**Background**

University groups that study motion planning over rough ground need a six-legged walking robot for indoor test beds. They want one that they can repair themselves. A small robotics firm will build it to order, about five a year, usually one per customer.

The firm has a general metal and plastics workshop with an electronics bench. It buys in castings, machining, sheet work, printing, moulding, circuit boards and finishing from local suppliers.

**Goals**

- Set each foot on a chosen point, including on stones 70 mm high.
- Keep 100 mm clear under the body on level ground.
- Walk for an hour at a time with 0.5 kg of added sensors, in whichever gait the experiment asks for.
- Report ground contact at every foot from 3 N.
- Let the customer change a leg in 15 minutes without soldering.
- Sell for about €15,000, with less than €1,000 of tooling for the whole design.

**Constraints**

- Mass: 2.5 kg without the tether and added sensors.
- Walking lane: 650 mm wide.
- Supply: a 15 V bench supply limited to 20 A; peak draw about 150 W. Data goes to a host by Ethernet.
- Leg power must be cut both by the button on the bench supply and by one on the robot.
- The customers' computer must fit: 114 × 102 mm, 5 V, 6 W, with its Ethernet and USB sockets on top.
- So must their depth camera: 180 × 35 × 25 mm, USB, with two M3 threads 12 mm apart underneath. It looks ahead and down, adjustable by hand from 25 to 45 degrees.
- Someone will trip on the power cable or grab the camera: allow 30 N across the end of the cable's plug and 20 N on the camera.
- Environment: dry and indoors, on loose sand, gravel and stones.

**Design reasoning**

**What the ground asks of a leg**

1. **Three driven hinges per leg.** A foot that goes to any chosen point needs three: swing about an upright axis, lift, and knee. Two per leg would save six servos, 6 × 72 g = 0.43 kg, and bring the mass close to target. But each foot could then reach only a surface, not a chosen stone. The foothold is the purpose of the robot, so I keep eighteen servos.

2. **Link lengths 49, 120 and 174 mm** (swing axis to lift axis, to knee, to sole). With level thighs the knees span 2 × (102.5 + 49 + 120) = 543 mm, or 580 mm over the shin plates, inside the lane. The lift axes walk about 170 mm up. A foot on an 80 mm stone, 150 mm out from its swing axis, needs 44° of lift and 128° of knee; the limits are 80° and 150°.

**Keeping the servos cool**

3. **One servo type for all joints.** It stalls at 2.5 N m, gives 0.5 N m without end and turns at 400°/s. It holds its own motor, spur gears, position sensor and bus driver. One type means one spare and one joint design.

4. **Feet under the thighs, not under the knees.** In a tripod gait the lone middle leg carries about 12 N of the robot's 28 N. With upright shins the lift servo would hold 12 N × 120 mm = 1.4 N m, nearly three times its continuous rating. I set the feet 113 mm from the swing axes, so the lift lever is 64 mm and the knee lever about 56 mm. The lift servo then sees 12 N × 64 mm = 0.77 N m, less about 0.15 N m from the leg's own weight, for half of the time. I estimate 0.47 N m RMS unladen. On level ground the swing servo carries no weight.

5. **Every link grips its servo from both sides.** The horn drives one side. On the other, an aluminium idler disc turns on a 5 × 8 × 2.5 mm ball bearing, so the output shaft isn't bent by a cantilevered leg. The horn locates the link; the idler floats 0.25 mm each way to take up the link's width.

**A body made of servos and two sheets**

6. **Two 1.52 mm 6061-T6 plates, 29 mm apart, screwed to the swing servos' lugs.** With swing and lift servo stalled and the shin upright, a foot pushes with 2.5 / 0.12 = 21 N upward and 2.5 / 0.169 = 15 N sideways, 26 N together. The upward part puts 21 N × 169 mm = 3.5 N m on the hip. Two plates take that as 121 N in their own planes. A single deck would take it in bending and need thicker sheet and a bracket per servo.

7. **Open forks at the plates' edges.** The yokes' noses are narrower than the forks, so the top plate lifts off with the legs in place. There is no hatch: the plate must come off to change the computer.

**Hip, thigh and shin**

8. **Hip: two folded 5052 pieces, back to back.** A 1.9 mm yoke embraces the swing servo and a 1.52 mm cradle holds the lift servo. 5052 takes a bend of one gauge's radius; 6061-T6 tends to crack there.

9. **Thigh: two 1.9 mm plates and a keyed bar.** Only the horn's plate is driven, so with a plain round spacer the plates could scissor. The 19 × 6.35 mm bar has two tenons at each end, in reamed holes. A stalled swing servo puts 15 N across the foot and twists the thigh with 15 N × 174 mm = 2.6 N m, or 61 N up on one plate and down on the other. I estimate 100 MPa in the plates' rails.

10. **Shin: two 1.52 mm plates round the knee servo,** tied by two spacers and the foot.

**Feet that feel through sand**

11. **A sprung plunger works a sealed microswitch.** A force sensor would say more, but six of them with amplifiers work against the price. The spring (0.54 N/mm) is preloaded by 1.5 mm. At nominal sizes the switch trips after at most 1.3 mm of plunger travel: 2.8 mm × 0.54 + 0.75 N for the switch = 2.3 N.

12. **The stops are turned, not printed.** Both ends of an acetal guide limit the stroke to 1.8 mm. The switch's pin moves 1.5 mm; it trips by 1.0 mm and bottoms at 2.1 mm. There is nothing to set, and the robot's weight never rests on the switch.

13. **A labyrinth holds sand back.** The rubber sole's collar runs inside the housing's skirt with a 0.6 mm gap and 6 mm of overlap.

**Tether, stops and leads**

14. **Power enters at the tail** through a 40 A connector in a 6.35 mm aluminium plate. A 30 N snag at the hood's end gives 30 × 45 mm = 1.35 N m, shared by the plate's upper and lower edges: about 13 MPa beside the cut-out.

15. **Current is limited in steps.** All servos at stall would ask 18 × 1.9 = 34 A. Torque limits in software hold the sum under 15 A, a 15 A fuse stands behind them, and each servo has its own resettable fuse. One closed loop runs through both stop buttons; opening it cuts the servo rail, while the computer stays on.

16. **Each leg's flexing lead unplugs at the hip.** It is tied on both sides of every joint. A second plug in the shin frees the foot.

**The camera's mast**

17. **A hollow nylon mast, 24 mm square with 2 mm walls.** 20 N at the camera, 135 mm above the flare, gives 2.7 N m / 1,193 mm³ = 2.3 MPa. A slotted clevis tilts the camera from 20° to 50° down.

**Making, at five robots a year**

- Laser-cut: body, thigh, shin and tail plates, and an insulating sheet under the power board. Yokes and cradles are cut, then folded.
- Turned: spacers, idler discs and caps, foot guides, plungers. The thigh bar is milled.
- Printed in PA12 powder: foot housings, covers, mast, tilt bracket. No moulds are needed.
- Moulded: only the rubber sole, in a small simple mould.
- Bought: servos, bearings, switches, connectors, inertial unit, screws. The power board and the foot springs are made to order.

**Assembly and service**

1. Address and centre the servos; fit their idlers.
2. Build the feet, then close the shin plates round servo and foot.
3. Join hip and shin by the thigh plates; lay the lead and test the leg on the bench.
4. Screw swing servos and posts to the bottom plate; add the tail, power board, inertial unit and computer.
5. Fit the top plate and mast, then slide on each leg.
6. Fit the camera and tether; test both stops on a stand.

To change a leg, cut one tie, open the hip plug and take out eight M2 screws.

**Check against the brief**

- Stones of 70 mm: met in reach, 80 mm.
- Clearance of 100 mm: met, about 150 mm under the thighs.
- Lane of 650 mm: met in the walk, 580 mm.
- An hour with 0.5 kg: to be tested in a wave gait (estimate 0.38 N m RMS); missed in a tripod gait (estimate 0.56 N m, short stretches only). For that gait the thighs must shrink from 120 to about 100 mm: 0.56 × 100 / 120 = 0.47 N m. Reach, balance and joint limits then have to be worked out anew, as a shin folded to 150° would hit the shorter thigh's bar, and an hour's laden tripod walk must show that 0.47 N m is far enough below the rated 0.5 N m.
- Contact from 3 N: to be tested; 2.3 N worked out, perhaps 2.6 N with scatter.
- Mass of 2.5 kg: missed. Hips 0.61, thighs 0.32, shins 0.79, body 0.96, camera 0.16 and wiring 0.08 kg make 2.9 kg. The only large saving I see is six servos, which costs the free choice of foothold; the buyer must say whether 2.9 kg will do.
- Peak of 150 W: missed, as stalled legs can draw up to 15 A × 15 V = 225 W. The torque limits must come down to 9 A for all servos together, or 135 W, which leaves 15 W for the electronics. Stalled legs then push less hard, and the walk must show that standing ones still carry the robot with its 0.5 kg.
- Snag of 30 N: to be tested. The tail plate sees only 13 MPa, but the plug's screws and jack posts aren't worked out, and must be before release.
- Camera load of 20 N: to be tested. The mast sees only 2.3 MPa, but the sheet under its foot twists and the tilt clamp may slip; the sheet's stress and the clamp's grip have to be worked out first.
- Camera angle: met, 20° to 50°. The camera fits the tilt bracket's two M3 holes, 12 mm apart.
- Loose sand and gravel: not shown. Grains finer than the labyrinth's 0.6 mm gap can get in, so the plungers must be tested in sand; if they stick, the feet need a closed bellows.
- Computer: fits under the top plate's window, with room for 114 × 102 mm and both sockets standing up through it; the power board feeds it 5 V.
- Leg change: no solder, met; 15 minutes to be tested.
- Two stops: one loop runs through both; to be tested on each robot.
- Price and tooling: not costed; parts, labour and the sole's mould have yet to be priced. One servo type, sheet parts, printed nylon and simple foot switches serve them.

Still open: without brakes the body sinks when power is cut and can pinch a hand, so the buyer must say whether that will do. Joint limits are in software only; hard stops aren't in the model yet and must be added unless the buyer can do without. 5 N across a foot moves it by an estimated 2 mm. Sprawled poses overload the servos and may only be passed through, so the controller must limit the time in them.

The model that follows still has the 120 mm thighs. Its release waits for the new thighs, the lower torque limits, the missing strength sums for the plug and the camera's mounting, and the buyer's word on mass, sinking and hard stops.

design.py (build123d, millimetres) builds the pieces and their assembly, and ends with product, the parts list, where each made piece names the folder of its shop programs. Its other words: bodies: what moves as one, the first standing still; joins: how the copies of a body hold; joints: a tree, each at 0 in the pose drawn; stops: copies that meet at the end of a range; followers: pushed along until they touch; springs: their two ends; order: each copy with the way it comes from, and how far; show: about six seconds of the product at work; carries: the load of its use; yearly: how many are made in a year; spec: the ratings, loads, sizes and flows of such a product; drives: what moves each axis; tools: tool points with their payload; balances: it walks, flies, swims or balances; harnesses: wires and cables with their ends, holds and runs, cut to length; tolerances: datums, sizes and fits that matter, by piece. Part 1 of 2:

FILE: design.py
import math
from collections import defaultdict

from build123d import *


# ---- Skeleton. x is forward, y to the left; body heights count from midway between its plates.
COXA, THIGH, SHIN = 49, 120, 174  # swing axis to lift axis, to knee, to tip
LIFT_DROP = 15  # the lift axis lies this far under the middle of the body
CORNER_X, CORNER_Y, MIDDLE_Y = 120, 52, 102.5
SPLAY = 25  # the corner legs' swing is centred this far from square
SWING_RANGE, LIFT_RANGE, KNEE_RANGE = (-60, 60), (-80, 80), (0, 150)  # the controller's limits
SERVOS, VOLTS, STALL_AMPS = ("swing", "lift", "knee"), 15, 1.9
PAYLOAD = 0.5
LIFTED = 20  # lift at which a swinging foot clears the floor
LEGS = {  # end (1 front), side (1 left); swing, lift and knee bend as it stands on its corner legs
    "left front": (1, 1, -6, -5, 64),
    "left middle": (0, 1, -20, 24, 104),
    "left rear": (-1, 1, 5, -15, 66),
    "right front": (1, -1, 8, 16, 98),
    "right middle": (0, -1, -15, 26, 124),
    "right rear": (-1, -1, 2, 2, 100),
}

# ---- Stock and holes
THIN, THICK = 1.52, 1.9  # sheet gauges
CLEAR = {2: 2.2, 2.5: 2.7, 3: 3.2, 4: 4.2}
INSERT_D, INSERT_L = 4, 6
TAPPING_PILOT, TAPPING_CLEAR = 1.7, 2.4

# ---- Smart servo, to the Dynamixel RX-28 envelope: output along z, tail toward -x
SERVO_NOSE, SERVO_TAIL, SERVO_W, SERVO_T = 12.8, 37.8, 35.6, 35.5
CORE_W, CORE_TAIL, COVER_W, COVER_TAIL = 26, 33.5, 22, 31
CASE_SEAMS = (7.5, -7.5)
LUG_GAP, LUG_T = 29, 4.5
LUG_ALONG, LUG_ACROSS = (4, 26), 15  # lug pattern
LUGS = [(-x, side * LUG_ACROSS) for x in LUG_ALONG for side in (1, -1)]
TAIL_LUGS = [(-35, 8.5), (-35, -8.5)]
SOCKET_ALONG, SOCKET_SIZE = 24, (4.3, 12.8, 5)  # Molex SPOX, 4 pins, one in each flank
HORN_D, HORN_T, HORN_PCD, HORN_HOLES = 22, 3.5, 16, 8
HORN_GAP = 41  # horn face to idler face
HORN_SEAT = HORN_GAP / 2 - HORN_T
PILOT_HOLE, PILOT_D, PILOT_H = 10, 9.8, 1.8
SHAFT_D, SHAFT_L = 6, 6
BEARING_BORE, BEARING_D, BEARING_W = 5, 8, 2.5  # MR85ZZ
IDLER_SEAT, IDLER_THROAT, IDLER_SHOULDER = 7.99, 7, 0.8
IDLER_FLOAT = 0.25  # each way: the horn locates a link, and the idler slides to the link's width
BOSS_D, BOSS_END = 6.6, HORN_SEAT + IDLER_SHOULDER - IDLER_FLOAT
CAP_SEAT_D, CAP_SEAT, CAP_THREAD = 5, 15, 7  # the boss's bore, down to the face of a moulded-in M3 nut
CAP_D, CAP_T, CAP_SLEEVE_D = 6, 1, 4.96
CAP_SLEEVE_L = BOSS_END - CAP_SEAT + BEARING_W + 2 * IDLER_FLOAT
LEAD_IN = 0.3

# ---- Forks: body and shin plates lie on the lugs, on both sides of the servo's raised cover
FORK_W, FORK_GAP, FORK_DEPTH, FORK_TIP = 37, 23, 31.5, 0.5
FORK_TIE = sum(LUG_ALONG) / 2  # hole for a cable tie between the lugs

# ---- Hip: a yoke round the swing servo and a cradle round the lift servo, back to back
HIP_WEB = 26.5  # swing axis to where the two webs meet
YOKE_W, YOKE_TIP, YOKE_FLARE = 26, 8, 14
YOKE_SCREWS = (-90, -45, 45, 90)  # degrees round the horn
CRADLE_H, CRADLE_PLAY = 30, 0.3  # folded this much wider than the lugs; their screws draw it shut
CRADLE_REACH = COXA - FORK_GAP / 2
HIP_BOLTS = [(y, z) for y in (8.5, -8.5) for z in (11, -11)]
LEAD_BAR_W, LEAD_BAR_TOP, LEAD_BAR_END, LEAD_BAR_HEAD = 6, 22, 62, (3, 9)  # folded from the cradle over the servo
HIP_TIES = (38, 57)

# ---- Thigh and shin
THIGH_W, THIGH_BOW, THIGH_WINDOW_W = 22, 8, 12
THIGH_WINDOW = (0.33, 0.8)  # its two centres, as parts of each bow
THIGH_SCREWS = (45, 135, 225, 315)
WEB_W, WEB_T, WEB_SLANT, WEB_TIES = 19.05, 6.35, 30, 12  # the thigh's spacer is a flat bar, square across the middle of the S
TENON_HOLE, TENON_D, TENON_L, TENON_SPAN = 4, 3.96, 1.8, 13  # two round tenons at each end, in reamed holes
TENONS = [(0, TENON_SPAN / 2), (0, -TENON_SPAN / 2)]
TENON_ZONE, TENON_HOLE_ZONE = 0.03, 0.04  # their position tolerances, so that both go in at once
WEB = Pos(THIGH / 2, 0) * Rot(0, 0, WEB_SLANT)
SHIN_PLATE_L, SHIN_TAPER_FROM, SHIN_END_W, SHIN_RAIL = 150, 36, 26, 4.5
SHIN_WINDOWS, SHIN_SPACERS = ((47.5, 70.5), (79.5, 126)), (43, 75)
SPACER_D, SPACER_THREAD, SPACER_DRILL = 6.35, 8, 10

# ---- Foot; heights count up from the tip
SOLE_D, SOLE_H, SOLE_CROWN, SOLE_POCKET_D = 35, 10.5, 7, 24.2
SOLE_R = (SOLE_D**2 / 4 + SOLE_CROWN**2) / (2 * SOLE_CROWN)
FOOT_D, FOOT_LOW, FOOT_DECK, FOOT_TOP, FOOT_WALL = 38, 12, SHIN - SHIN_PLATE_L, 44, 1.6
COLLAR_D, COLLAR_WALL, COLLAR_TOP = 33.6, 1.2, 18  # the sole's collar runs inside the skirt with a gap of 0.6
SOLE_SHOULDER = 9
TONGUE_W, RIB_AT, RIB_T, RIB_FOOT = 23, 11, 2, 15
CORING_H, CORING_SIZE = 31, (19, 10, 4.5)  # behind each shin plate
FOOT_SCREW_H, FOOT_SCREW_X, FOOT_PILOT_L = 39, 7, 9
STROKE = 1.8  # plunger, guide, spring and switch
HEAD_D, HEAD_LOW, HEAD_TOP = 24, 6.5, 8.5
GUIDE_BORE, STEM_D, STEM_TOP = 6, 5.9, 27.7  # pressed in, the guide's bore closes by 0.03
GUIDE_NOSE_D, GUIDE_FLANGE_D, GUIDE_SEAT, GUIDE_D = 8.4, 12.4, 9, 9.08
GUIDE_FLANGE_LOW, GUIDE_FLANGE_TOP, GUIDE_TOP = 16.5, 18, 25.5
CLIP_GROOVE, CLIP_D, CLIP_T, GROOVE_W = 5, 11, 0.7, 0.75  # DIN 6799
SPRING_D, SPRING_WIRE, SPRING_COILS, SPRING_FREE = 10.6, 0.7, 4, 9.5
SPRING_FITTED = GUIDE_FLANGE_LOW - HEAD_TOP
# Sealed switch of the D2HW pattern: it trips at 0.6 to 1.0 and bottoms at 2.1. The stroke drives its pin 1.5,
# or 1.1 to 1.9 with the scatter of print (0.2), lathe (0.1) and posts (0.1), so there is nothing to set.
SWITCH_SIZE, SWITCH_PIN_D, SWITCH_PIN_H, SWITCH_TRAVEL = (13.3, 5.3, 10), 1.7, 3.5, 2.1
SWITCH_POST_D, SWITCH_POST_L, SWITCH_POST_H, SWITCH_PITCH = 2.6, 1.5, 3.7, 8.3
SWITCH_PIN_OFF, SWITCH_LEAD_OFF, SWITCH_GAP = 2.8, 4.5, 0.3
SWITCH_LOW = STEM_TOP + SWITCH_GAP + SWITCH_PIN_H
CHAMBER_W, CHAMBER_LOW, CHAMBER_TOP, LEAD_SLOT, PRINT_PLAY = 12.6, 25, 30, 3, 0.2  # the room for clip and stem
HATCH_W, HATCH_T, HATCH_RIB_FOOT = 19.4, 1.6, 17  # the switch's cover and its middle rib
HATCH_SCREWS = [(y, 34) for y in (7.2, -7.2)]

# ---- Body; outlines are the left half, as (x, y, corner radius)
DECK = LUG_GAP / 2 + THIN
END_X, TAIL_X = CORNER_X + FORK_W / 2, -150
BODY_OUTLINE = [
    (END_X, CORNER_Y + FORK_TIP, 3), (CORNER_X - FORK_W / 2, CORNER_Y + FORK_TIP, 10), (76, 44, 50), (34, 44, 25),
    (FORK_W / 2, 64, 25), (FORK_W / 2, MIDDLE_Y + FORK_TIP, 3), (-FORK_W / 2, MIDDLE_Y + FORK_TIP, 3), (-FORK_W / 2, 78, 12),
    (FORK_W / 2 - CORNER_X, CORNER_Y + FORK_TIP, 20), (-END_X, CORNER_Y + FORK_TIP, 3), (-END_X, 21, 2), (TAIL_X, 21, 3),
]
REAR_WINDOW = [(-13, 56, 8), (-32, 59, 15), (-93, 37, 8), (-99, 11, 4), (-123, 10, 4)]
FRONT_WINDOW = [(92, 31, 14), (26, 31, 14)]
FLOOR_WINDOWS = [[(-80, 36, 6), (-96, 36, 6)], [(38, 30, 6), (18, 36, 6)], [(84, 34, 8), (50, 34, 8)]]  # the belly is shut under the power board
BODY_POSTS = [(x, side * y) for x, y in ((-62, 57), (34, 39)) for side in (1, -1)]
PAYLOAD_NUTS = [(CORNER_X + x, y) for x in (12, -12) for y in (8, -8)]  # M3, between the front servos
DATA_TIE, LOOP_TIE, TIE_SPAN = (-134, 0, 0), (-85, 48, 55), 8  # x, y, heading of the cable
FEED_TIE = (-44, 7)  # on the bottom plate, behind each swing servo
TAIL_AT, TAIL_W, TAIL_T, TAIL_CORNER = TAIL_X + 4.5, 42, 6.35, (5.5, 9)  # its corners are cut away for the rear legs' feeds
TAIL_SCREWS, TAIL_THREAD, TAIL_DRILL = [(TAIL_AT, side * 11) for side in (1, -1)], 5.5, 7
DSUB_PITCH, DSUB_FLANGE, DSUB_CUP_PITCH, DSUB_CUP_END = 33.3, 1, 13.7, 12  # D-sub 7W2 in shell A, IEC 60807-3
DSUB_REAR, DSUB_CUTOUT, DSUB_NOSE = (27.5, 10.7), (28.8, 11.4), (24.7, 7.9)  # its rear shell, panel cut-out, and the mating nose
DSUB_FLANK, DSUB_R, JACKS = 80, 3, [(DSUB_PITCH / 2, 0), (-DSUB_PITCH / 2, 0)]
DSUB_SIGNALS, DSUB_SIGNAL_END = [(1.37, -1.42), (-1.37, -1.42), (2.74, 1.42), (0, 1.42), (-2.74, 1.42)], 8  # 1 and 2 carry the stop loop
JACK_POST_L, HOOD_SHOULDER, HOOD_L = 6, 20, 38
STOP_AT, STOP_D, STOP_DEPTH = (4, 57), 8, 17

# ---- Electronics
COMPUTER_AT, COMPUTER_SIZE, COMPUTER_POST = -38, (114.3, 101.6, 1.6), 24
COMPUTER_HOLES = [(x, y) for x in (52, -52) for y in (46, -46)]
ETHERNET_AT, ETHERNET_SIZE = (-47, 0), (21, 16, 14.4)
USB_AT, USB_SIZE = (16, 21), (7, 14.5, 13)
HEADER_DEPTH, HEADER_H = 7, 6
HEADERS = {"link": (0, 20.2), "inertial": (-19, 10.2)}  # y and width of the JST PH sockets under the front edge
BOARD_AT, BOARD_SIZE, STANDOFF_L, STANDOFF_D = -31, (82, 92, 1.6), 8, 4.2
INSULATOR_T, INSULATOR_INSET, INSULATOR_NOTCH = 0.75, 2, 12
BOARD_HOLES = [(x, y) for x in (37, -37) for y in (42, -42)]
CLINCH_HOLE = 4.2
BOARD_SOCKETS = {  # reference, middle of the pins, heading of the mouth (of the row, if it stands upright)
    "power": ("J1", -27, 0, 180), "link": ("J8", 34.7, 0, 0), "stop": ("J9", 28, 39.7, 90),
    "tether stop": ("J10", -22, -8, 90), "inertial": ("J11", 27.5, -9.5, 0),
    "left front": ("J2", 30.6, 26, 0), "left middle": ("J3", 9, 35.6, 90), "left rear": ("J4", -30.6, 22, 180),
    "right front": ("J5", 30.6, -26, 0), "right middle": ("J6", 9, -35.6, 270), "right rear": ("J7", -30.6, -22, 180),
}
SOCKET_PEGS = (5.82, 7.7)  # a Micro-Fit 2 x 5 socket's pegs: ahead of the middle of its pins, and apart
INERTIAL_AT, INERTIAL_SIZE, INERTIAL_SOCKET = 68, (57, 42, 23), (-12, 17)
INERTIAL_HOLES = [(-24, 15), (-24, -15), (22, 0)]

# ---- Mast and camera
MAST_AT, MAST_W, MAST_WALL, MAST_PIVOT = 6, 24, 2, 137
MAST_FOOT, MAST_FLARE = (32, 46, 6), (29, 30)
MAST_SCREWS = [(x, y) for x in (10, -10) for y in (18.5, -18.5)]
MAST_NUTS = [(MAST_AT + x, y) for x, y in MAST_SCREWS]
MAST_TAB, MAST_TAB_T = (0, 21, 106), 5  # the bridge that the camera's lead is tied to, midway between the drivers' ways to the foot screws
TILT, TILT_SWEEP, LOCK_RADIUS = 35, 15, 11
CHEEK_R, CHEEK_T, CHEEK_PLAY, SHELF_TOP, SHELF_T = 17, 4, 0.2, 22, 4
SLOT_WASHER, PIVOT_WASHER = (3.2, 7, 0.5), (4.3, 9, 0.8)  # ISO 7089: bore, outside, thickness
CAMERA_L, CAMERA_DEPTH, CAMERA_H = 180, 35, 25
CAMERA_SCREWS = [(0, 6), (0, -6)]
CAMERA_LEAD_AT = (0, 42)
LENSES, LENS_D, FACE_T = (-45, 8, 30), 12, 1.5  # projector, colour and infrared imager

# ---- Leads: free lengths between plugs and ties
TIE_POST_FLATS, TIE_POST_L, TIE_POST_THREAD, TIE_H = 5, 15, 7, 12
TIE_WASHER = (2.7, 8, 0.8)  # DIN 9021
HIP_PLUG = (-23.5, 22.6, 8)  # the pair stands upright beside the swing servo
FOOT_PLUG, RAIL_TIES = (80, 11.7, -14), (62, 98)  # the pair lies behind a rail of the shin, tied to it on both sides
SWING_LOOP, LIFT_LOOP, KNEE_LOOP = 92, 127, 126
BEHIND_SERVO, BELOW_PLUG, ABOVE_PLUG, OVER_SERVO = 43, 35, 12.4, HIP_TIES[1] - HIP_TIES[0] + 0.2
PAST_KNEE, BESIDE_PLUG, DOWN_SHIN, THROUGH_ROOF = 50, 10.2, 44, 4.6
SWING_TAIL, LIFT_TAIL, KNEE_TAIL = 14, 38, 30
BOARD_LEAD = {1: 76, 0: 42, -1: 12.5}  # to a front, middle and rear leg

UP = (Align.CENTER, Align.CENTER, Align.MIN)
DOWN = (Align.CENTER, Align.CENTER, Align.MAX)


# ================= Shared features

def symmetric(half):
    """A face that is symmetric about x, from the rounded corners of its left half."""
    corners = half + [(x, -y, r) for x, y, r in reversed(half)]
    with BuildSketch(mode=Mode.PRIVATE) as face:
        with BuildLine():
            FilletPolyline(*[(x, y) for x, y, _ in corners], radius=[r for _, _, r in corners], close=True)
        make_face()
    return face.sketch


def half_section(*points):
    """The section of a round piece, from (radius, height) points."""
    with BuildSketch(Plane.XZ, mode=Mode.PRIVATE) as face:
        Polygon(*points, align=None)
    return face.sketch


def channel(plane, back, reach, gap, gauge):
    """The section of a folded U: its back's outside at x = back, its legs to x = reach, bent at one gauge's radius."""
    way = math.copysign(1, reach - back)
    with BuildSketch(plane, mode=Mode.PRIVATE) as face:
        with Locations(((back + reach) / 2, 0)):
            Rectangle(abs(reach - back), gap + 2 * gauge)
        with Locations(((back + reach) / 2 + way * gauge, 0)):
            Rectangle(abs(reach - back), gap, mode=Mode.SUBTRACT)
        for x, radius in ((back, 2 * gauge), (back + way * gauge, gauge)):
            fillet(face.vertices().filter_by_position(Axis.X, x - 0.1, x + 0.1), radius)
    return face.sketch


def d_shell(width, height, radius=DSUB_R):
    """The outline of a D-sub's shell, which mates one way round only; its wide side lies toward +y."""
    corners = 2 * radius * (1 / math.tan(math.radians(DSUB_FLANK / 2)) - 1)
    with BuildSketch(mode=Mode.PRIVATE) as shell:
        Trapezoid(width + corners, height, DSUB_FLANK, rotation=180)
        fillet(shell.vertices(), radius)
    return shell.sketch


def horn_points(angles):
    return [(HORN_PCD / 2 * math.cos(math.radians(a)), HORN_PCD / 2 * math.sin(math.radians(a))) for a in angles]


def fork_cuts():
    """What a plate loses where it lies on a servo: the gap for the cover, and four lug holes."""
    with BuildSketch(mode=Mode.PRIVATE) as cuts:
        RectangleRounded(2 * FORK_DEPTH, FORK_GAP, 3)
        with Locations((FORK_TIP - 1, 0)):  # lead-in
            Trapezoid(FORK_GAP + 4, 2, 45, rotation=90, align=(Align.CENTER, Align.MAX))
        with Locations(*LUGS):
            Circle(CLEAR[2.5] / 2)
    return cuts.sketch


def hip_seat(end, side):
    """Where a swing servo lies in the body: across it, nose outward."""
    return Pos(end * CORNER_X, side * (CORNER_Y if end else MIDDLE_Y)) * Rot(0, 0, 90 * side)


def inner_flank(end, side):
    """The side of a swing servo that is plugged; the lead leaves the body on the other."""
    return -side if end < 0 else side


def feed_tie(end, side):
    return hip_seat(end, side) * Pos(FEED_TIE[0], -inner_flank(end, side) * FEED_TIE[1])


def body_blank():
    """The outline and the holes that top and bottom plate share."""
    outline, cuts = symmetric(BODY_OUTLINE), fork_cuts()
    with BuildSketch(mode=Mode.PRIVATE) as blank:
        add(outline)
        with Locations(*[hip_seat(*leg[:2]) for leg in LEGS.values()]):
            add(cuts, mode=Mode.SUBTRACT)
        with Locations(*BODY_POSTS, *TAIL_SCREWS):
            Circle(CLEAR[3] / 2, mode=Mode.SUBTRACT)
    return blank.sketch


def yoke_arm():
    """A yoke's arm from above; its open slot slides over the pilot of horn or idler.
    Its nose is narrower than the forks' gap, so that the top plate lifts off with the legs in place."""
    with BuildSketch(mode=Mode.PRIVATE) as arm:
        Circle(HORN_D / 2)
        edge = [(HIP_WEB, YOKE_W / 2), (YOKE_FLARE, YOKE_W / 2), (0, HORN_D / 2)]
        Polygon(*edge, *[(x, -y) for x, y in reversed(edge)], align=None)
        with Locations((-YOKE_TIP, 0)):
            Rectangle(YOKE_W, YOKE_W, align=(Align.MAX, Align.CENTER), mode=Mode.SUBTRACT)
            SlotCenterToCenter(2 * YOKE_TIP, PILOT_HOLE, mode=Mode.SUBTRACT)
        fillet(arm.vertices().group_by(Axis.X)[0], 1.5)
        with Locations(*horn_points(YOKE_SCREWS)):
            Circle(CLEAR[2] / 2, mode=Mode.SUBTRACT)
    return arm.sketch


def switch_pocket(shrink=0):
    """The section of the foot's pocket: a chamber for clip and stem, and the switch's slot above it."""
    with BuildSketch(mode=Mode.PRIVATE) as pocket:
        with Locations((0, CHAMBER_LOW + shrink)):
            for width, top in ((CHAMBER_W, CHAMBER_TOP), (SWITCH_SIZE[1] + 2 * PRINT_PLAY, SWITCH_LOW + SWITCH_SIZE[2] + 2 * PRINT_PLAY)):
                Rectangle(width - 2 * shrink, top - CHAMBER_LOW - 2 * shrink, align=(Align.CENTER, Align.MIN))
    return pocket.sketch


def tapped_bore():
    """The section of a blind M3 hole."""
    return half_section((0, 0), (1.5, 0), (1.5, SPACER_THREAD), (1.25, SPACER_THREAD), (1.25, SPACER_DRILL), (0, SPACER_DRILL + 0.75))


def tapped_post(length):
    """A length of bar, tapped M3 at both ends."""
    bore = tapped_bore()
    with BuildPart() as post:
        Cylinder(SPACER_D / 2, length, align=UP)
        chamfer(post.edges().filter_by(GeomType.CIRCLE), LEAD_IN)
        hole = revolve(bore, Axis.Z, mode=Mode.SUBTRACT)
        mirror(hole, Plane.XY.offset(length / 2), mode=Mode.SUBTRACT)
    return post.part


# ================= Made pieces

def make_top_plate():
    blank, windows = body_blank(), [symmetric(REAR_WINDOW), symmetric(FRONT_WINDOW)]
    with BuildPart() as plate:
        with BuildSketch():
            add(blank)
            add(windows, mode=Mode.SUBTRACT)
            with Locations(*MAST_NUTS, *PAYLOAD_NUTS):
                Circle(CLINCH_HOLE / 2, mode=Mode.SUBTRACT)
            with Locations(*[Pos(x, y) * Rot(0, 0, heading) for x, y, heading in (DATA_TIE, LOOP_TIE)]), GridLocations(0, TIE_SPAN, 1, 2):
                Circle(CLEAR[3] / 2, mode=Mode.SUBTRACT)
            with Locations(STOP_AT):
                Circle(STOP_D / 2 + 0.1, mode=Mode.SUBTRACT)
        extrude(amount=THIN)
    return plate.part


def make_bottom_plate():
    blank, windows = body_blank(), [symmetric(half) for half in FLOOR_WINDOWS]
    with BuildPart() as plate:
        with BuildSketch():
            add(blank)
            add(windows, mode=Mode.SUBTRACT)
            for at, holes, d in ((COMPUTER_AT, COMPUTER_HOLES, CLEAR[3]), (INERTIAL_AT, INERTIAL_HOLES, CLEAR[3]), (BOARD_AT, BOARD_HOLES, STANDOFF_D)):
                with Locations((at, 0)), Locations(*holes):
                    Circle(d / 2, mode=Mode.SUBTRACT)
            with Locations(*[feed_tie(*leg[:2]) for leg in LEGS.values()]), GridLocations(TIE_SPAN, 0, 2, 1):
                Circle(CLEAR[3] / 2, mode=Mode.SUBTRACT)
        extrude(amount=THIN)
    return plate.part


def make_insulating_sheet():
    """Stuck on the bottom plate under all of the board's pins, 4.6 below their tips; its corners are notched round the standoffs."""
    with BuildPart() as sheet:
        with BuildSketch():
            Rectangle(BOARD_SIZE[0], BOARD_SIZE[1] - 2 * INSULATOR_INSET)
            with Locations(*BOARD_HOLES):
                RectangleRounded(INSULATOR_NOTCH, INSULATOR_NOTCH, 2, mode=Mode.SUBTRACT)
        extrude(amount=INSULATOR_T)
    return sheet.part


def make_hip_yoke():
    section, arm = channel(Plane.XZ, HIP_WEB, -YOKE_W / 2, HORN_GAP, THICK), yoke_arm()
    with BuildPart() as yoke:
        extrude(section, amount=YOKE_W / 2, both=True)
        extrude(arm, amount=HORN_GAP, both=True, mode=Mode.INTERSECT)
        with BuildSketch(Plane.YZ.offset(HIP_WEB)):
            with Locations(*HIP_BOLTS):
                Circle(CLEAR[2.5] / 2)
        extrude(amount=-THICK, mode=Mode.SUBTRACT)
    return yoke.part


def make_hip_cradle():
    """A U on the lift servo's lugs, with a bar for the lead's two ties; the bar's head keeps them on."""
    section = channel(Plane.XY, HIP_WEB, CRADLE_REACH, LUG_GAP + CRADLE_PLAY, THIN)
    bar = split(channel(Plane.XZ, HIP_WEB, LEAD_BAR_END, 2 * (LEAD_BAR_TOP - THIN), THIN), Plane.XY)
    with BuildPart() as cradle:
        extrude(section, amount=CRADLE_H / 2, both=True)
        fillet(cradle.edges().filter_by(Axis.Y).group_by(Axis.X)[-1], 2)
        with BuildSketch():  # lead-in
            with Locations((CRADLE_REACH, 0)):
                Trapezoid(LUG_GAP + CRADLE_PLAY + 2 * LEAD_IN, 2 * LEAD_IN, 45, rotation=90, align=(Align.CENTER, Align.MIN))
        extrude(amount=CRADLE_H, both=True, mode=Mode.SUBTRACT)
        extrude(bar, amount=LEAD_BAR_W / 2, both=True)
        with BuildSketch(Plane.XY.offset(LEAD_BAR_TOP)):
            with Locations((LEAD_BAR_END, 0)):
                RectangleRounded(*LEAD_BAR_HEAD, 1, align=(Align.MAX, Align.CENTER))
        extrude(amount=-THIN)
        with BuildSketch(Plane.YZ.offset(HIP_WEB)):
            with Locations(*HIP_BOLTS):
                Circle(CLEAR[2.5] / 2)
        extrude(amount=THIN, mode=Mode.SUBTRACT)
        with BuildSketch(Plane.XZ):
            with Locations(*[(COXA - LUG_ACROSS, along - LIFT_DROP) for along in LUG_ALONG]):
                Circle(CLEAR[2.5] / 2)
        extrude(amount=LUG_GAP, both=True, mode=Mode.SUBTRACT)
    return cradle.part


def make_thigh_plate():
    """An S of two like bows, with a window in each."""
    with BuildPart() as plate:
        with BuildSketch():
            with BuildLine(mode=Mode.PRIVATE):
                bows = [SagittaArc((end, 0), (THIGH / 2, 0), -THIGH_BOW) for end in (0, THIGH)]
            SlotArc(Wire([bow.edge() for bow in bows]), THIGH_W)
            for bow in bows:
                SlotArc(bow.edge().trim(*THIGH_WINDOW), THIGH_WINDOW_W, mode=Mode.SUBTRACT)
            with Locations((0, 0), (THIGH, 0)):
                Circle(PILOT_HOLE / 2, mode=Mode.SUBTRACT)
                with Locations(*horn_points(THIGH_SCREWS)):
                    Circle(CLEAR[2] / 2, mode=Mode.SUBTRACT)
            with Locations(WEB):
                Circle(CLEAR[3] / 2, mode=Mode.SUBTRACT)
                with Locations(*TENONS):
                    Circle(TENON_HOLE / 2, mode=Mode.SUBTRACT)
        extrude(amount=THICK)
    return plate.part


def make_shin_plate():
    def inside_rail(x):
        return FORK_W / 2 - (FORK_W - SHIN_END_W) / 2 * (x - SHIN_TAPER_FROM) / (SHIN_PLATE_L - SHIN_TAPER_FROM) - SHIN_RAIL

    outline = symmetric([(SHIN_PLATE_L, SHIN_END_W / 2, 4), (SHIN_TAPER_FROM, FORK_W / 2, 100), (-FORK_TIP, FORK_W / 2, 3)])
    windows = [symmetric([(high, inside_rail(high), 5), (low, inside_rail(low), 5)]) for low, high in SHIN_WINDOWS]
    cuts = fork_cuts()
    with BuildPart() as plate:
        with BuildSketch():
            add(outline)
            add(cuts, rotation=180, mode=Mode.SUBTRACT)
            add(windows, mode=Mode.SUBTRACT)
            with Locations(*[(x, 0) for x in SHIN_SPACERS], (FORK_TIE, LUG_ACROSS), (FORK_TIE, -LUG_ACROSS)):
                Circle(CLEAR[3] / 2, mode=Mode.SUBTRACT)
            with Locations((SHIN - FOOT_SCREW_H, 0)), GridLocations(0, 2 * FOOT_SCREW_X, 1, 2):
                Circle(TAPPING_CLEAR / 2, mode=Mode.SUBTRACT)
        extrude(amount=THIN)
    return plate.part


def make_thigh_spacer():
    """Keyed into both plates, so that they can't scissor when the foot twists the thigh:
    5 N across the foot put 2 N m on it and move the foot 2 mm; at the servos' stall each tenon takes 450 N, 36 MPa in shear."""
    screw_hole = tapped_bore()
    with BuildPart() as web:
        Box(WEB_T, WEB_W, HORN_GAP, align=UP)
        with Locations((0, 0, HORN_GAP / 2)), Locations(*TENONS):
            Cylinder(TENON_D / 2, HORN_GAP + 2 * TENON_L)
        ends = web.edges().group_by(Axis.Z)
        chamfer(ends[0] + ends[-1], LEAD_IN)
        hole = revolve(screw_hole, Axis.Z, mode=Mode.SUBTRACT)
        mirror(hole, Plane.XY.offset(HORN_GAP / 2), mode=Mode.SUBTRACT)
        with Locations(Plane.YZ), Locations((0, HORN_GAP / 2)), GridLocations(WEB_TIES, 0, 2, 1):  # for the lead's tie, either way up
            Hole(CLEAR[3] / 2)
    return web.part


def make_plate_spacer():
    """Between the shin plates, and as a post between the body plates."""
    return tapped_post(LUG_GAP)


def make_computer_post():
    return tapped_post(COMPUTER_POST)


def make_idler_disc():
    with BuildPart() as disc:
        Cylinder(HORN_D / 2, HORN_T, align=UP)
        chamfer(disc.edges().sort_by(Axis.Z)[-1], LEAD_IN)
        Cylinder(PILOT_D / 2, HORN_T + PILOT_H, align=UP)
        with Locations((0, 0, HORN_T + PILOT_H)):
            CounterBoreHole(IDLER_THROAT / 2, IDLER_SEAT / 2, HORN_T + PILOT_H - IDLER_SHOULDER)
        chamfer(disc.edges().group_by(Axis.Z)[-1], LEAD_IN)
        with PolarLocations(HORN_PCD / 2, HORN_HOLES):
            Hole(1)  # M2
    return disc.part


def make_idler_cap():
    """The idler's stub axle: centred in the bore of the servo's boss, and screwed down on the metal nut at its bottom."""
    with BuildPart() as cap:
        Cylinder(CAP_SLEEVE_D / 2, CAP_SLEEVE_L, align=DOWN)
        chamfer(cap.edges().sort_by(Axis.Z)[0], LEAD_IN)
        Cylinder(CAP_D / 2, CAP_T, align=UP)
        Hole(CLEAR[3] / 2)
    return cap.part


def make_foot_housing():
    """Clip and switch slide into a pocket from the outer side, which a cover then shuts."""
    pocket = switch_pocket()
    with BuildPart() as foot:
        with Locations((0, 0, FOOT_LOW)):  # skirt
            Cylinder(FOOT_D / 2, FOOT_DECK - FOOT_LOW, align=UP)
            fillet(foot.edges().sort_by(Axis.Z)[-1], 1.5)
            Cylinder(FOOT_D / 2 - FOOT_WALL, FOOT_DECK - FOOT_LOW - 2, align=UP, mode=Mode.SUBTRACT)
        with Locations((0, 0, GUIDE_FLANGE_TOP)):  # boss for the guide
            Cylinder(9, FOOT_DECK - GUIDE_FLANGE_TOP, align=UP)
        with Locations((0, 0, FOOT_DECK)):  # tongue between the shin plates
            Box(TONGUE_W, LUG_GAP, FOOT_TOP - FOOT_DECK, align=UP)
        chamfer(foot.edges().group_by(Axis.Z)[-1].filter_by(Axis.X), 1)
        with BuildSketch(*[Plane.XZ.offset(side * RIB_AT) for side in (1, -1)]):  # ribs
            Polygon((-RIB_FOOT, FOOT_DECK), (RIB_FOOT, FOOT_DECK), (TONGUE_W / 2 - 1, FOOT_TOP - 1), (1 - TONGUE_W / 2, FOOT_TOP - 1), align=None)
        extrude(amount=RIB_T / 2, both=True)
        with BuildSketch(Plane.YZ.offset(SWITCH_PIN_OFF - SWITCH_SIZE[0] / 2)):
            add(pocket)
            with Locations((SWITCH_SIZE[1] / 2, SWITCH_LOW + SWITCH_POST_H)):  # groove for the switch's posts
                Rectangle(2 * (SWITCH_POST_L + 2 * PRINT_PLAY), SWITCH_POST_D + PRINT_PLAY)
        extrude(amount=TONGUE_W, mode=Mode.SUBTRACT)
        mouth = foot.faces().filter_by(Axis.X).sort_by_distance((TONGUE_W / 2, 0, FOOT_TOP))[0].inner_wires()[0]
        chamfer(mouth.edges(), LEAD_IN)
        with Locations((0, 0, CHAMBER_LOW)):
            Cylinder(CHAMBER_W / 2, CHAMBER_TOP - CHAMBER_LOW, align=UP, mode=Mode.SUBTRACT)
            Cylinder(GUIDE_SEAT / 2, CHAMBER_LOW, align=DOWN, mode=Mode.SUBTRACT)
        with BuildSketch(Plane.XY.offset(FOOT_TOP)):  # slot for the switch's leads
            SlotCenterPoint((TONGUE_W / 2, 0), (SWITCH_PIN_OFF + SWITCH_LEAD_OFF, 0), LEAD_SLOT)
        extrude(amount=SWITCH_LOW - FOOT_TOP, mode=Mode.SUBTRACT)
        with BuildSketch(Plane.YZ.offset(TONGUE_W / 2)):
            with Locations(*HATCH_SCREWS):
                Circle(TAPPING_PILOT / 2)
        extrude(amount=-FOOT_PILOT_L, mode=Mode.SUBTRACT)
        with BuildSketch(Plane.XZ.offset(LUG_GAP / 2)):
            with Locations((0, FOOT_SCREW_H)), GridLocations(2 * FOOT_SCREW_X, 0, 2, 1):
                Circle(TAPPING_PILOT / 2)
        pilots = extrude(amount=-FOOT_PILOT_L, mode=Mode.SUBTRACT)
        with BuildSketch(Plane.XZ.offset(LUG_GAP / 2)):
            with Locations((0, CORING_H)):
                RectangleRounded(*CORING_SIZE[:2], 2)
        coring = extrude(amount=-CORING_SIZE[2], mode=Mode.SUBTRACT)
        mirror([pilots, coring], Plane.XZ, mode=Mode.SUBTRACT)
    return foot.part


def make_foot_cover():
    """Laps the pocket's mouth all round and the roof's slot from above; its spigot keeps the switch home. Silicone seals the leads' hole."""
    spigot = switch_pocket(PRINT_PLAY)
    face, nose, low = TONGUE_W / 2, SWITCH_PIN_OFF + SWITCH_SIZE[0] / 2 + PRINT_PLAY, FOOT_DECK + PRINT_PLAY
    with BuildPart() as cover:
        with BuildSketch(Plane.XZ):
            Polygon((face, low), (face + HATCH_T, low), (face + HATCH_T, FOOT_TOP + HATCH_T), (nose, FOOT_TOP + HATCH_T), (nose, FOOT_TOP), (face, FOOT_TOP), align=None)
        extrude(amount=HATCH_W / 2, both=True)
        fillet(cover.edges().filter_by(Axis.Y).group_by(Axis.Z)[-1].sort_by(Axis.X)[-1], HATCH_T)
        with BuildSketch(Plane.YZ.offset(face)):
            add(spigot)
        extrude(amount=nose - face)
        with BuildSketch(Plane.XZ):  # middle rib
            Polygon((face, low), (HATCH_RIB_FOOT, low), (HATCH_RIB_FOOT, low + 1), (face + 1, FOOT_TOP), (face, FOOT_TOP), align=None)
        extrude(amount=RIB_T / 2, both=True)
        with BuildSketch(Plane.YZ.offset(face)):
            with Locations(*HATCH_SCREWS):
                Circle(TAPPING_CLEAR / 2)
        extrude(amount=HATCH_T, mode=Mode.SUBTRACT)
    return cover.part


def make_foot_guide():
    """Both stops are its turned ends: the plunger's head meets its nose, which keeps the robot's weight off the switch, and the clip its top."""
    with BuildPart() as guide:
        with Locations((0, 0, GUIDE_FLANGE_LOW)):
            Cylinder(GUIDE_NOSE_D / 2, SPRING_FITTED - STROKE, align=DOWN)
            Cylinder(GUIDE_FLANGE_D / 2, GUIDE_FLANGE_TOP - GUIDE_FLANGE_LOW, align=UP)
            Cylinder(GUIDE_D / 2, GUIDE_TOP - GUIDE_FLANGE_LOW, align=UP)
        ends = guide.edges().sort_by(Axis.Z)
        chamfer([ends[0], ends[-1]], LEAD_IN)
        Hole(GUIDE_BORE / 2, 2 * GUIDE_TOP)
        chamfer(guide.edges().group_by(Axis.Z)[0].sort_by(SortBy.RADIUS)[0], LEAD_IN)
    return guide.part


def make_foot_plunger():
    with BuildPart() as plunger:
        with Locations((0, 0, HEAD_LOW)):
            Cylinder(HEAD_D / 2, HEAD_TOP - HEAD_LOW, align=UP)
            chamfer(plunger.edges().sort_by(Axis.Z)[-1], LEAD_IN)
            Cylinder(STEM_D / 2, STEM_TOP - HEAD_LOW, align=UP)
            chamfer(plunger.edges().sort_by(Axis.Z)[-1], LEAD_IN)
        with BuildSketch(Plane.XY.offset(GUIDE_TOP + CLIP_T)):  # the groove's upper flank bears on the clip
            Circle(STEM_D)
            Circle(CLIP_GROOVE / 2, mode=Mode.SUBTRACT)
        extrude(amount=-GROOVE_W, mode=Mode.SUBTRACT)
    return plunger.part


def make_foot_sole():
    """A rubber dome, pushed over the plunger's head and bonded to it.
    Its collar and the skirt make a labyrinth that opens downward, over a slope that sheds sand."""
    outside, inside = COLLAR_D / 2, COLLAR_D / 2 - COLLAR_WALL
    with BuildPart() as sole:
        with BuildSketch(Plane.XZ) as section:
            with BuildLine():
                TangentArc((0, 0), (SOLE_D / 2, SOLE_CROWN), tangent=(1, 0))
                Polyline((SOLE_D / 2, SOLE_CROWN), (SOLE_D / 2, SOLE_SHOULDER), (outside, SOLE_H), (outside, COLLAR_TOP), (inside, COLLAR_TOP),
                         (inside - 0.5, SOLE_H), (SOLE_POCKET_D / 2, SOLE_H), (SOLE_POCKET_D / 2, HEAD_LOW), (0, HEAD_LOW), (0, 0))
            make_face()
            fillet(section.vertices().sort_by_distance((SOLE_D / 2, SOLE_CROWN, 0))[0], 4)
            chamfer(section.vertices().sort_by_distance((SOLE_POCKET_D / 2, SOLE_H, 0))[0], 1)
        revolve(axis=Axis.Z)
    return sole.part


def make_foot_spring():
    with BuildPart() as spring:
        Cylinder(SPRING_D / 2, SPRING_FITTED, align=UP)
        Hole(SPRING_D / 2 - SPRING_WIRE)
    return spring.part


def make_tail_bracket():
    """A plate on edge between the body plates, with the power socket's jack posts screwed 6 deep into it.
    The plug's hood clamps the tether, whose pull so reaches the frame through metal: a snag of 30 N across the hood's end bends the plate with 13 MPa."""
    cutout = d_shell(*DSUB_CUTOUT)
    side = [(TAIL_W / 2, LUG_GAP / 2 - TAIL_CORNER[1], 2), (TAIL_W / 2 - TAIL_CORNER[0], LUG_GAP / 2, 2)]
    outline = symmetric(side + [(-x, y, r) for x, y, r in reversed(side)])
    blind = half_section((0, 0), (1.5, 0), (1.5, TAIL_THREAD), (1.25, TAIL_THREAD), (1.25, TAIL_DRILL), (0, TAIL_DRILL + 0.75))
    with BuildPart() as bracket:
        with BuildSketch():
            add(outline)
            add(cutout, mode=Mode.SUBTRACT)  # panel cut-out for D-sub shell A
            with Locations(*JACKS):
                Circle(1.5, mode=Mode.SUBTRACT)  # M3
        extrude(amount=TAIL_T)
        hole = revolve(blind, Axis.Z, mode=Mode.PRIVATE)
        with Locations(*[Pos(across, edge * LUG_GAP / 2, TAIL_T / 2) * Rot(90 * edge, 0, 0) for _, across in TAIL_SCREWS for edge in (1, -1)]):
            add(hole, mode=Mode.SUBTRACT)
    return bracket.part


def make_mast():
    with BuildPart() as mast:
        with BuildSketch():
            RectangleRounded(*MAST_FOOT[:2], 5)
        extrude(amount=MAST_FOOT[2])
        for width, height in ((MAST_FLARE[0], MAST_FOOT[2]), (MAST_W, MAST_FLARE[1])):
            with BuildSketch(Plane.XY.offset(height)):
                RectangleRounded(width, width, 3)
        loft()
        extrude(mast.faces().sort_by(Axis.Z)[-1], amount=MAST_PIVOT + MAST_W / 2 - MAST_FLARE[1])
        with BuildSketch(Plane.XZ):  # the top is round about the tilt axis
            with Locations((0, MAST_PIVOT)):
                Rectangle(2 * MAST_W, MAST_W, align=(Align.CENTER, Align.MIN))
                Circle(MAST_W / 2 + 0.5, mode=Mode.SUBTRACT)
                Circle(CLEAR[4] / 2)
        extrude(amount=MAST_W, both=True, mode=Mode.SUBTRACT)
        with BuildSketch():  # hollow
            RectangleRounded(MAST_W - 2 * MAST_WALL, MAST_W - 2 * MAST_WALL, 2)
        extrude(amount=MAST_PIVOT - CHEEK_R, mode=Mode.SUBTRACT)
        with BuildSketch(Plane.XY.offset(MAST_TAB[2])):  # tie bridge
            with Locations((MAST_TAB[0], MAST_TAB[1] - 4)):
                RectangleRounded(10, 12, 2)
                Rectangle(5, 4, mode=Mode.SUBTRACT)
        extrude(amount=MAST_TAB_T / 2, both=True)
        with Locations(*MAST_SCREWS):
            Cylinder(CLEAR[3] / 2 + 0.1, MAST_FOOT[2], align=UP, mode=Mode.SUBTRACT)
        with BuildSketch(Plane.XZ.offset(MAST_W / 2)):
            with Locations((0, MAST_PIVOT - LOCK_RADIUS)):
                Circle(INSERT_D / 2)
        extrude(amount=-INSERT_L - 2, mode=Mode.SUBTRACT)
    return mast.part


def make_tilt_bracket():
    """A clevis over the mast's top, with the camera on its shelf and a locking slot in one cheek."""
    inside = MAST_W / 2 + CHEEK_PLAY
    with BuildPart() as bracket:
        with BuildSketch(Plane.XZ) as cheek:
            Circle(CHEEK_R)
            Rectangle(MAST_W + 2, SHELF_TOP, align=(Align.CENTER, Align.MIN))
            fillet(cheek.vertices().filter_by_position(Axis.Y, 1, CHEEK_R), 10)
        extrude(amount=inside + CHEEK_T, both=True)
        faces = bracket.faces().sort_by(Axis.Y)
        chamfer(faces[0].edges() + faces[-1].edges(), 0.8)
        with Locations((0, CHEEK_PLAY, SHELF_TOP - SHELF_T)):  # the slotted cheek bears on the mast
            Box(3 * CHEEK_R, 2 * inside, 3 * CHEEK_R, align=DOWN, mode=Mode.SUBTRACT)
        with Locations(Plane.XZ):
            Hole(CLEAR[4] / 2)
        with BuildSketch(Plane.XZ):
            with BuildLine(mode=Mode.PRIVATE):
                track = CenterArc((0, 0), LOCK_RADIUS, TILT - 90 - TILT_SWEEP + 1, 2 * TILT_SWEEP - 2)
            SlotArc(track.edge(), 3.4)
        extrude(amount=MAST_W, mode=Mode.SUBTRACT)
        with Locations(*CAMERA_SCREWS):
            Hole(CLEAR[3] / 2)
    return bracket.part


def make_distribution_board():
    with BuildPart() as board:
        with BuildSketch():
            RectangleRounded(*BOARD_SIZE[:2], 3)
            with Locations(*BOARD_HOLES):
                Circle(CLEAR[3] / 2, mode=Mode.SUBTRACT)
            with Locations(*[Pos(x, y) * Rot(0, 0, heading) * Pos(SOCKET_PEGS[0], 0) for _, x, y, heading in map(BOARD_SOCKETS.get, LEGS)]):
                with GridLocations(0, SOCKET_PEGS[1], 1, 2):
                    Circle(1.5, mode=Mode.SUBTRACT)
        extrude(amount=BOARD_SIZE[2])
    return board.part


# ================= Bought units

def make_servo_case():
    half = SERVO_W / 2
    flange = symmetric([(SERVO_NOSE, 8, 3), (2, half, 3), (-9, half, 1), (-11, CORE_W / 2 + 1, 1), (-19, CORE_W / 2 + 1, 1),
                        (-21, half, 1), (-COVER_TAIL, half, 3), (-SERVO_TAIL, 11, 3)])
    core = symmetric([(SERVO_NOSE - 0.5, CORE_W / 2, 9), (-CORE_TAIL, CORE_W / 2, 3)])
    cover = symmetric([(COVER_W / 2, COVER_W / 2, 9), (-COVER_TAIL, COVER_W / 2, 3)])
    seam = offset(core, -0.3)
    with BuildPart() as case:
        extrude(cover, amount=SERVO_T / 2, both=True)
        ends = case.faces().sort_by(Axis.Z)
        chamfer(ends[0].edges() + ends[-1].edges(), 0.8)
        extrude(core, amount=LUG_GAP / 2, both=True)
        with BuildSketch(*[Plane.XY.offset(z) for z in CASE_SEAMS]):
            add(core)
            add(seam, mode=Mode.SUBTRACT)
        extrude(amount=0.2, both=True, mode=Mode.SUBTRACT)
        with BuildSketch(Plane.XY.offset(LUG_GAP / 2 - LUG_T), Plane.XY.offset(-LUG_GAP / 2)):
            add(flange)
            with Locations(*LUGS, *TAIL_LUGS):
                Circle(1.25, mode=Mode.SUBTRACT)
        extrude(amount=LUG_T)
        with Locations((0, 0, HORN_SEAT + 0.5), (0, 0, -HORN_SEAT - 0.5)):  # room for horn and idler
            Cylinder(HORN_D / 2 + 1.5, 2, mode=Mode.SUBTRACT)
        Cylinder(BOSS_D / 2, BOSS_END, align=DOWN)  # idler boss
        with Locations((0, 0, -CAP_SEAT)):
            Cylinder(CAP_SEAT_D / 2, BOSS_END, align=DOWN, mode=Mode.SUBTRACT)
            Cylinder(1.5, CAP_THREAD, align=UP, mode=Mode.SUBTRACT)
        with Locations((0, 0, HORN_SEAT)):
            Cylinder(SHAFT_D / 2 + 0.03, SHAFT_L + 0.05, align=DOWN, mode=Mode.SUBTRACT)
        with Locations((-SOCKET_ALONG, 0)), GridLocations(0, CORE_W, 1, 2):
            Box(SOCKET_SIZE[0], 2 * SOCKET_SIZE[2], SOCKET_SIZE[1], mode=Mode.SUBTRACT)
        with Locations((-21, 0, -SERVO_T / 2)), GridLocations(12, 14, 2, 2):  # wells of the case screws
            Cylinder(1.8, 2, mode=Mode.SUBTRACT)
    return case.part


def make_servo_horn():
    with BuildPart() as horn:
        Cylinder(HORN_D / 2, HORN_T, align=UP)
        chamfer(horn.edges().sort_by(Axis.Z)[-1], LEAD_IN)
        Cylinder(PILOT_D / 2, HORN_T + PILOT_H, align=UP)
        chamfer(horn.edges().sort_by(Axis.Z)[-1], LEAD_IN)
        Cylinder(SHAFT_D / 2, SHAFT_L, align=DOWN)
        with PolarLocations(HORN_PCD / 2, HORN_HOLES):
            Hole(1)
        with BuildSketch(Plane.XY.offset(HORN_T + PILOT_H)):  # the sunk centre screw
            Circle(3)
            Circle(2.25, mode=Mode.SUBTRACT)
            RegularPolygon(1, 6, major_radius=False)
        extrude(amount=-1.5, mode=Mode.SUBTRACT)
    return horn.part


def make_bearing_inner_ring():
    with BuildPart() as ring:
        Cylinder(CAP_D / 2, BEARING_W, align=UP)
        Hole(BEARING_BORE / 2)
    return ring.part


def make_bearing_outer_ring():
    with BuildPart() as ring:
        Cylinder(BEARING_D / 2, BEARING_W, align=UP)
        Hole(CAP_D / 2 + 0.03)
        with Locations((0, 0, 0), (0, 0, BEARING_W)):  # the shields lie below the faces
            Cylinder(IDLER_THROAT / 2, 0.4, mode=Mode.SUBTRACT)
    return ring.part


def make_foot_switch():
    with BuildPart() as switch:
        Box(*SWITCH_SIZE, align=UP)
        with Locations((-SWITCH_PIN_OFF, 0)):
            Cylinder(SWITCH_PIN_D / 2 + 0.03, 2 * SWITCH_TRAVEL, align=UP, mode=Mode.SUBTRACT)
        with BuildSketch(Plane.XZ.offset(-SWITCH_SIZE[1] / 2)):
            with Locations((0, SWITCH_POST_H)), GridLocations(SWITCH_PITCH, 0, 2, 1):
                Circle(SWITCH_POST_D / 2)
        extrude(amount=-SWITCH_POST_L)
    return switch.part


def make_switch_pin():
    with BuildPart() as pin:
        Cylinder(SWITCH_PIN_D / 2, SWITCH_PIN_H + SWITCH_TRAVEL, align=UP)
        fillet(pin.edges().sort_by(Axis.Z)[0], 0.4)
    return pin.part


def make_computer():
    length, width, gauge = COMPUTER_SIZE
    chips = [(-5, 0, 14, 14, 1.6), (-25, 16, 9, 9, 1), (-22, -16, 8, 8, 1), (4, -24, 13, 18, 2), (-32, -33, 28, 26, 2.8), (-12, 38, 36, 5, 2.5), (-12, 31, 36, 5, 2.5)]
    with BuildPart() as computer:
        with BuildSketch():
            RectangleRounded(length, width, 3)
            with Locations(*COMPUTER_HOLES):
                Circle(CLEAR[3] / 2, mode=Mode.SUBTRACT)
        extrude(amount=gauge)
        for x, y, *size in chips:  # processor, hub, power chip, radio, card slot and expansion headers
            with Locations((x, y, gauge)):
                Box(*size, align=UP)
        for y, plug_w in HEADERS.values():
            with Locations((length / 2, y, -HEADER_H / 2)):
                Box(HEADER_DEPTH, plug_w + 1.6, HEADER_H, align=(Align.MAX, Align.CENTER, Align.CENTER))
                Box(10, plug_w, 4.8, mode=Mode.SUBTRACT)
    return computer.part


def make_ethernet_jack():
    with BuildPart() as jack:
        Box(*ETHERNET_SIZE, align=UP)
        with Locations((-ETHERNET_SIZE[0] / 2, 0, ETHERNET_SIZE[2] / 2)):  # RJ45
            Box(28, 11.9, 7, mode=Mode.SUBTRACT)
    return jack.part


def make_usb_socket():
    with BuildPart() as socket:
        Box(*USB_SIZE, align=UP)
        with Locations((0, 0, USB_SIZE[2])):  # USB-A
            Box(5.1, 12.5, 12.2, align=DOWN, mode=Mode.SUBTRACT)
    return socket.part


def make_inertial_unit():
    with BuildPart() as unit:
        Box(*INERTIAL_SIZE, align=UP)
        fillet(unit.edges().filter_by(Axis.Z), 3)
        chamfer(unit.edges().group_by(Axis.Z)[-1], 1.5)
        with Locations(*INERTIAL_HOLES):
            Cylinder(1.5, 6, align=UP, mode=Mode.SUBTRACT)
        with Locations((-INERTIAL_SIZE[0] / 2, *INERTIAL_SOCKET)):  # JST PH, 4 pins
            Box(10, HEADERS["inertial"][1], 4.8, mode=Mode.SUBTRACT)
    return unit.part

def make_camera_shell():
    plan = symmetric([(CAMERA_DEPTH / 2, CAMERA_L / 2, 1), (0, CAMERA_L / 2, 20), (-CAMERA_DEPTH / 2, CAMERA_L / 2 - 12, 12)])
    with BuildPart() as shell:
        extrude(plan, amount=CAMERA_H)
        split(bisect_by=Plane.YZ.offset(CAMERA_DEPTH / 2 - 1), keep=Keep.BOTTOM)
        rims = shell.edges().filter_by(Plane.XY).filter_by_position(Axis.X, -CAMERA_DEPTH, CAMERA_DEPTH / 2 - 2)
        fillet(rims, 9)
        extrude(shell.faces().sort_by(Axis.X)[-1], amount=1)
        with BuildSketch(Plane.YZ.offset(CAMERA_DEPTH / 2)):
            with Locations((0, CAMERA_H / 2)):
                RectangleRounded(CAMERA_L - 4, CAMERA_H - 4, 7)
        extrude(amount=-FACE_T, mode=Mode.SUBTRACT)
        with Locations(*CAMERA_SCREWS):
            Cylinder(1.5, 7.5, align=UP, mode=Mode.SUBTRACT)
    return shell.part


def make_camera_face():
    with BuildPart() as face:
        with BuildSketch():
            RectangleRounded(CAMERA_L - 4, CAMERA_H - 4, 7)
            with Locations(*[(y, 0) for y in LENSES]):
                Circle(LENS_D / 2, mode=Mode.SUBTRACT)
            with GridLocations(150, 0, 2, 1), GridLocations(3, 0, 3, 1):  # microphones
                SlotOverall(8, 1.2, rotation=90, mode=Mode.SUBTRACT)
        extrude(amount=FACE_T)
    return face.part


def make_camera_lens():
    with BuildPart() as lens:
        Cylinder(LENS_D / 2, FACE_T, align=UP)
        chamfer(lens.edges().sort_by(Axis.Z)[-1], 0.8)
    return lens.part


def make_power_socket():
    """Mates toward +z; its solder cups point into the body."""
    shroud, mouth, rear = d_shell(26.1, 9.2), d_shell(25.3, 8.4, 2.6), d_shell(*DSUB_REAR)
    with BuildPart() as socket:
        with BuildSketch():
            RectangleRounded(39.1, 12.5, 1)
            with GridLocations(DSUB_PITCH, 0, 2, 1):
                Circle(CLEAR[3] / 2, mode=Mode.SUBTRACT)
        extrude(amount=DSUB_FLANGE)
        with BuildSketch():
            add(shroud)
            add(mouth, mode=Mode.SUBTRACT)
        extrude(amount=JACK_POST_L + 0.5)
        extrude(rear, amount=-4.5)
        with GridLocations(DSUB_CUP_PITCH, 0, 2, 1):
            Cylinder(2, DSUB_CUP_END, align=DOWN)
        with Locations(*DSUB_SIGNALS):
            Cylinder(0.75, DSUB_SIGNAL_END, align=DOWN)
    return socket.part


def make_tether_plug():
    nose = d_shell(*DSUB_NOSE, 2.5)
    with BuildPart() as plug:
        with BuildSketch():
            RectangleRounded(41, 17, 3)
        extrude(amount=HOOD_SHOULDER)
        for height, width, depth in ((HOOD_SHOULDER, 26, 16), (HOOD_L, 16, 14)):
            with BuildSketch(Plane.XY.offset(height)):
                RectangleRounded(width, depth, 4)
        loft()
        extrude(nose, amount=0.5 - JACK_POST_L)
        with GridLocations(DSUB_PITCH, 0, 2, 1):
            Hole(CLEAR[3] / 2)
    return plug.part


def make_jack_post():
    with BuildPart() as post:
        with BuildSketch():
            RegularPolygon(2.5, 6, major_radius=False, rotation=30)
        extrude(amount=JACK_POST_L)
        Cylinder(1.5, 7, align=DOWN)
        with Locations((0, 0, JACK_POST_L)):
            Cylinder(1.5, JACK_POST_L - 0.4, align=DOWN, mode=Mode.SUBTRACT)
    return post.part


def make_stop_button():
    with BuildPart() as button:
        Cylinder(5.5, 1.5, align=UP)
        Cylinder(4, 5, align=UP)
        fillet(button.edges().sort_by(Axis.Z)[-1], 1.5)
        Cylinder(STOP_D / 2, STOP_DEPTH - 3, align=DOWN)
        with GridLocations(3, 0, 2, 1):
            Box(0.5, 1.5, STOP_DEPTH, align=DOWN)
    return button.part


# ================= Standard parts

def screw(d, length, head_d, head_h, key, domed=False, point=0.12):
    """Bears on z = 0, shank toward -z; without a key it has a cross recess."""
    with BuildPart() as bolt:
        Cylinder(head_d / 2, head_h, align=UP)
        chamfer(bolt.edges().sort_by(Axis.Z)[-1], head_h * (0.65 if domed else 0.1))
        Cylinder(d / 2, length, align=DOWN)
        chamfer(bolt.edges().sort_by(Axis.Z)[0], point * d)
        with BuildSketch(Plane.XY.offset(head_h)):
            if key:
                RegularPolygon(key / 2, 6, major_radius=False)
            else:
                Rectangle(d, d / 4)
                Rectangle(d / 4, d)
        extrude(amount=-0.55 * head_h, mode=Mode.SUBTRACT)
    return bolt.part


def nut(d, flats, height):
    with BuildPart() as hexagon:
        with BuildSketch():
            RegularPolygon(flats / 2, 6, major_radius=False)
            Circle(d / 2, mode=Mode.SUBTRACT)
        extrude(amount=height)
    return hexagon.part


def threaded_bush(d, length, align):
    with BuildPart() as bush:
        Cylinder(d / 2, length, align=align)
        Hole(1.5)
    return bush.part


def washer(bore, d, thickness):
    with BuildPart() as ring:
        Cylinder(d / 2, thickness, align=UP)
        Hole(bore / 2)
    return ring.part


def make_slot_washer():
    return washer(*SLOT_WASHER)


def make_pivot_washer():
    return washer(*PIVOT_WASHER)


def make_tie_washer():
    return washer(*TIE_WASHER)


def make_horn_screw():
    return screw(2, 5, 3.8, 2, 1.5)


def make_lug_screw():
    return screw(2.5, 6, 4.7, 1.4, 1.5, domed=True)


def make_frame_screw():
    return screw(3, 8, 5.7, 1.65, 2, domed=True)


def make_short_screw():
    return screw(3, 6, 5.7, 1.65, 2, domed=True)


def make_idler_screw():
    return screw(3, 12, 5.7, 1.65, 2, domed=True)


def make_bracket_screw():
    return screw(3, 10, 5.5, 3, 2.5)


def make_plug_screw():
    return screw(3, 25, 5.5, 3, 2.5)


def make_pivot_screw():
    return screw(4, 40, 7, 4, 3)


def make_foot_screw():
    return screw(2.2, 9.5, 4.2, 1.8, None, domed=True, point=0.4)


def make_hip_nut():
    return nut(2.5, 5, 2)


def make_stop_nut():
    return nut(STOP_D, 10, 2)


def make_pivot_nut():
    hexagon = nut(4, 7, 3.2)
    with BuildPart() as locknut:
        add(hexagon)
        Cylinder(3.2, 5, align=UP)
        Hole(2)
    return locknut.part


def make_insert():
    return threaded_bush(INSERT_D, INSERT_L, DOWN)


def make_standoff():
    return threaded_bush(STANDOFF_D, STANDOFF_L, UP)


def make_clinch_nut():
    with BuildPart() as clinch:
        Cylinder(3.15, 1.5, align=UP)
        Cylinder(CLINCH_HOLE / 2, 0.9, align=DOWN)
        Hole(1.5)
    return clinch.part


def make_tie_post():
    """A hexagon standoff in place of one lug screw; the leg's lead is tied to it, under a wide nylon washer that keeps the tie on."""
    with BuildPart() as post:
        with BuildSketch():
            RegularPolygon(TIE_POST_FLATS / 2, 6, major_radius=False)
        extrude(amount=TIE_POST_L)
        Cylinder(1.25, 6, align=DOWN)
        with Locations((0, 0, TIE_POST_L)):
            Cylinder(1.25, TIE_POST_THREAD, align=DOWN, mode=Mode.SUBTRACT)
    return post.part


def make_plunger_clip():
    with BuildPart() as clip:
        with BuildSketch():
            Circle(CLIP_D / 2)
            Circle(CLIP_GROOVE / 2, mode=Mode.SUBTRACT)
            Rectangle(CLIP_D, 4.1, align=(Align.MAX, Align.CENTER), mode=Mode.SUBTRACT)
        extrude(amount=CLIP_T)
    return clip.part


# ================= Where every copy stands, what holds it, and when it goes in

places, bodies = defaultdict(list), defaultdict(list, frame=[])
joins, joints, stops, drives, followers, springs, groups, harnesses = ([] for _ in range(8))
X, Y, Z = Vector(1, 0, 0), Vector(0, 1, 0), Vector(0, 0, 1)
OVER = Rot(180, 0, 0)
FACES = (Pos(), OVER)  # the two faces of what is symmetric about its xy plane
ON_EDGE = Rot(90, 0, 0)  # stands a plate in a leg's plane


def point(frame, *at):
    return [round(v, 3) for v in (frame * Pos(*at)).position]


def way(frame, direction):
    return [round(v, 6) for v in (frame * Pos(direction)).position - frame.position]


def copy(piece, body, place):
    places[piece].append(place)
    bodies[body].append(f"{piece}-{len(places[piece])}")
    return bodies[body][-1]


def put(names, frame=None, direction=Z, travel=30):
    step = {"put": [names] if isinstance(names, str) else names}
    return step if frame is None else {**step, "from": way(frame, direction), "travel": travel}


def fit(piece, body, frame, points=((0, 0),), travel=12):
    """A step that brings copies of a piece down the frame's z onto its xy plane."""
    return put([copy(piece, body, frame * Pos(x, y)) for x, y in points], frame, Z, travel)


def press(step, host):
    joins.extend([name, host, "press"] for name in step["put"])
    return step


def group(name, steps):
    groups.append({"group": name, "steps": steps})
    return "@" + name


def servo(joint, seat, link, case_on, horn_on):
    """A servo with its idler. seat: the case's frame; link: the same axis, turned with the link that horn and idler carry."""
    case, horn = copy("Servo case", case_on, seat), copy("Servo horn", horn_on, link * Pos(0, 0, HORN_SEAT))
    back = link * OVER * Pos(0, 0, HORN_SEAT)
    race = back * Pos(0, 0, IDLER_SHOULDER)
    disc, outer, inner = copy("Idler disc", horn_on, back), copy("Bearing outer ring", horn_on, race), copy("Bearing inner ring", case_on, race)
    joins.append([outer, disc, "press"])
    # Without end it gives a fifth of its stall torque.
    drives.append({"joint": joint, "by": [case, horn], "rated": 0.5, "peak": 2.5, "speed": 400, "brake": False})
    idler = group(joint + " idler", [put(disc), put([outer, inner], back, Z, 8)])
    return case, group(joint + " servo", [
        put([case, horn]), put(idler, back, Z, 8),
        fit("Idler cap", case_on, race * Pos(0, 0, BEARING_W + IDLER_FLOAT)),
        fit("Idler screw", case_on, race * Pos(0, 0, BEARING_W + IDLER_FLOAT + CAP_T))])


def hinge(name, on, moves, frame, axis, limits, drawn, **more):
    joints.append({"name": name, "type": "hinge", "on": on, "moves": moves, "at": point(frame, 0, 0, 0), "axis": way(frame, axis),
                   "range": [v - drawn for v in limits], **more})


def room_to_swing(leg):
    """A leg has its whole swing once its foot is lifted and its neighbours are turned away."""
    end, side, _, lift, _ = LEGS[leg]
    neighbours = {name + " swing": (end - other) * side * SPLAY - swing
                  for name, (other, other_side, swing, _, _) in LEGS.items() if other_side == side and abs(other - end) == 1}
    return {leg + " lift": max(LIFTED - lift, 0), **neighbours}
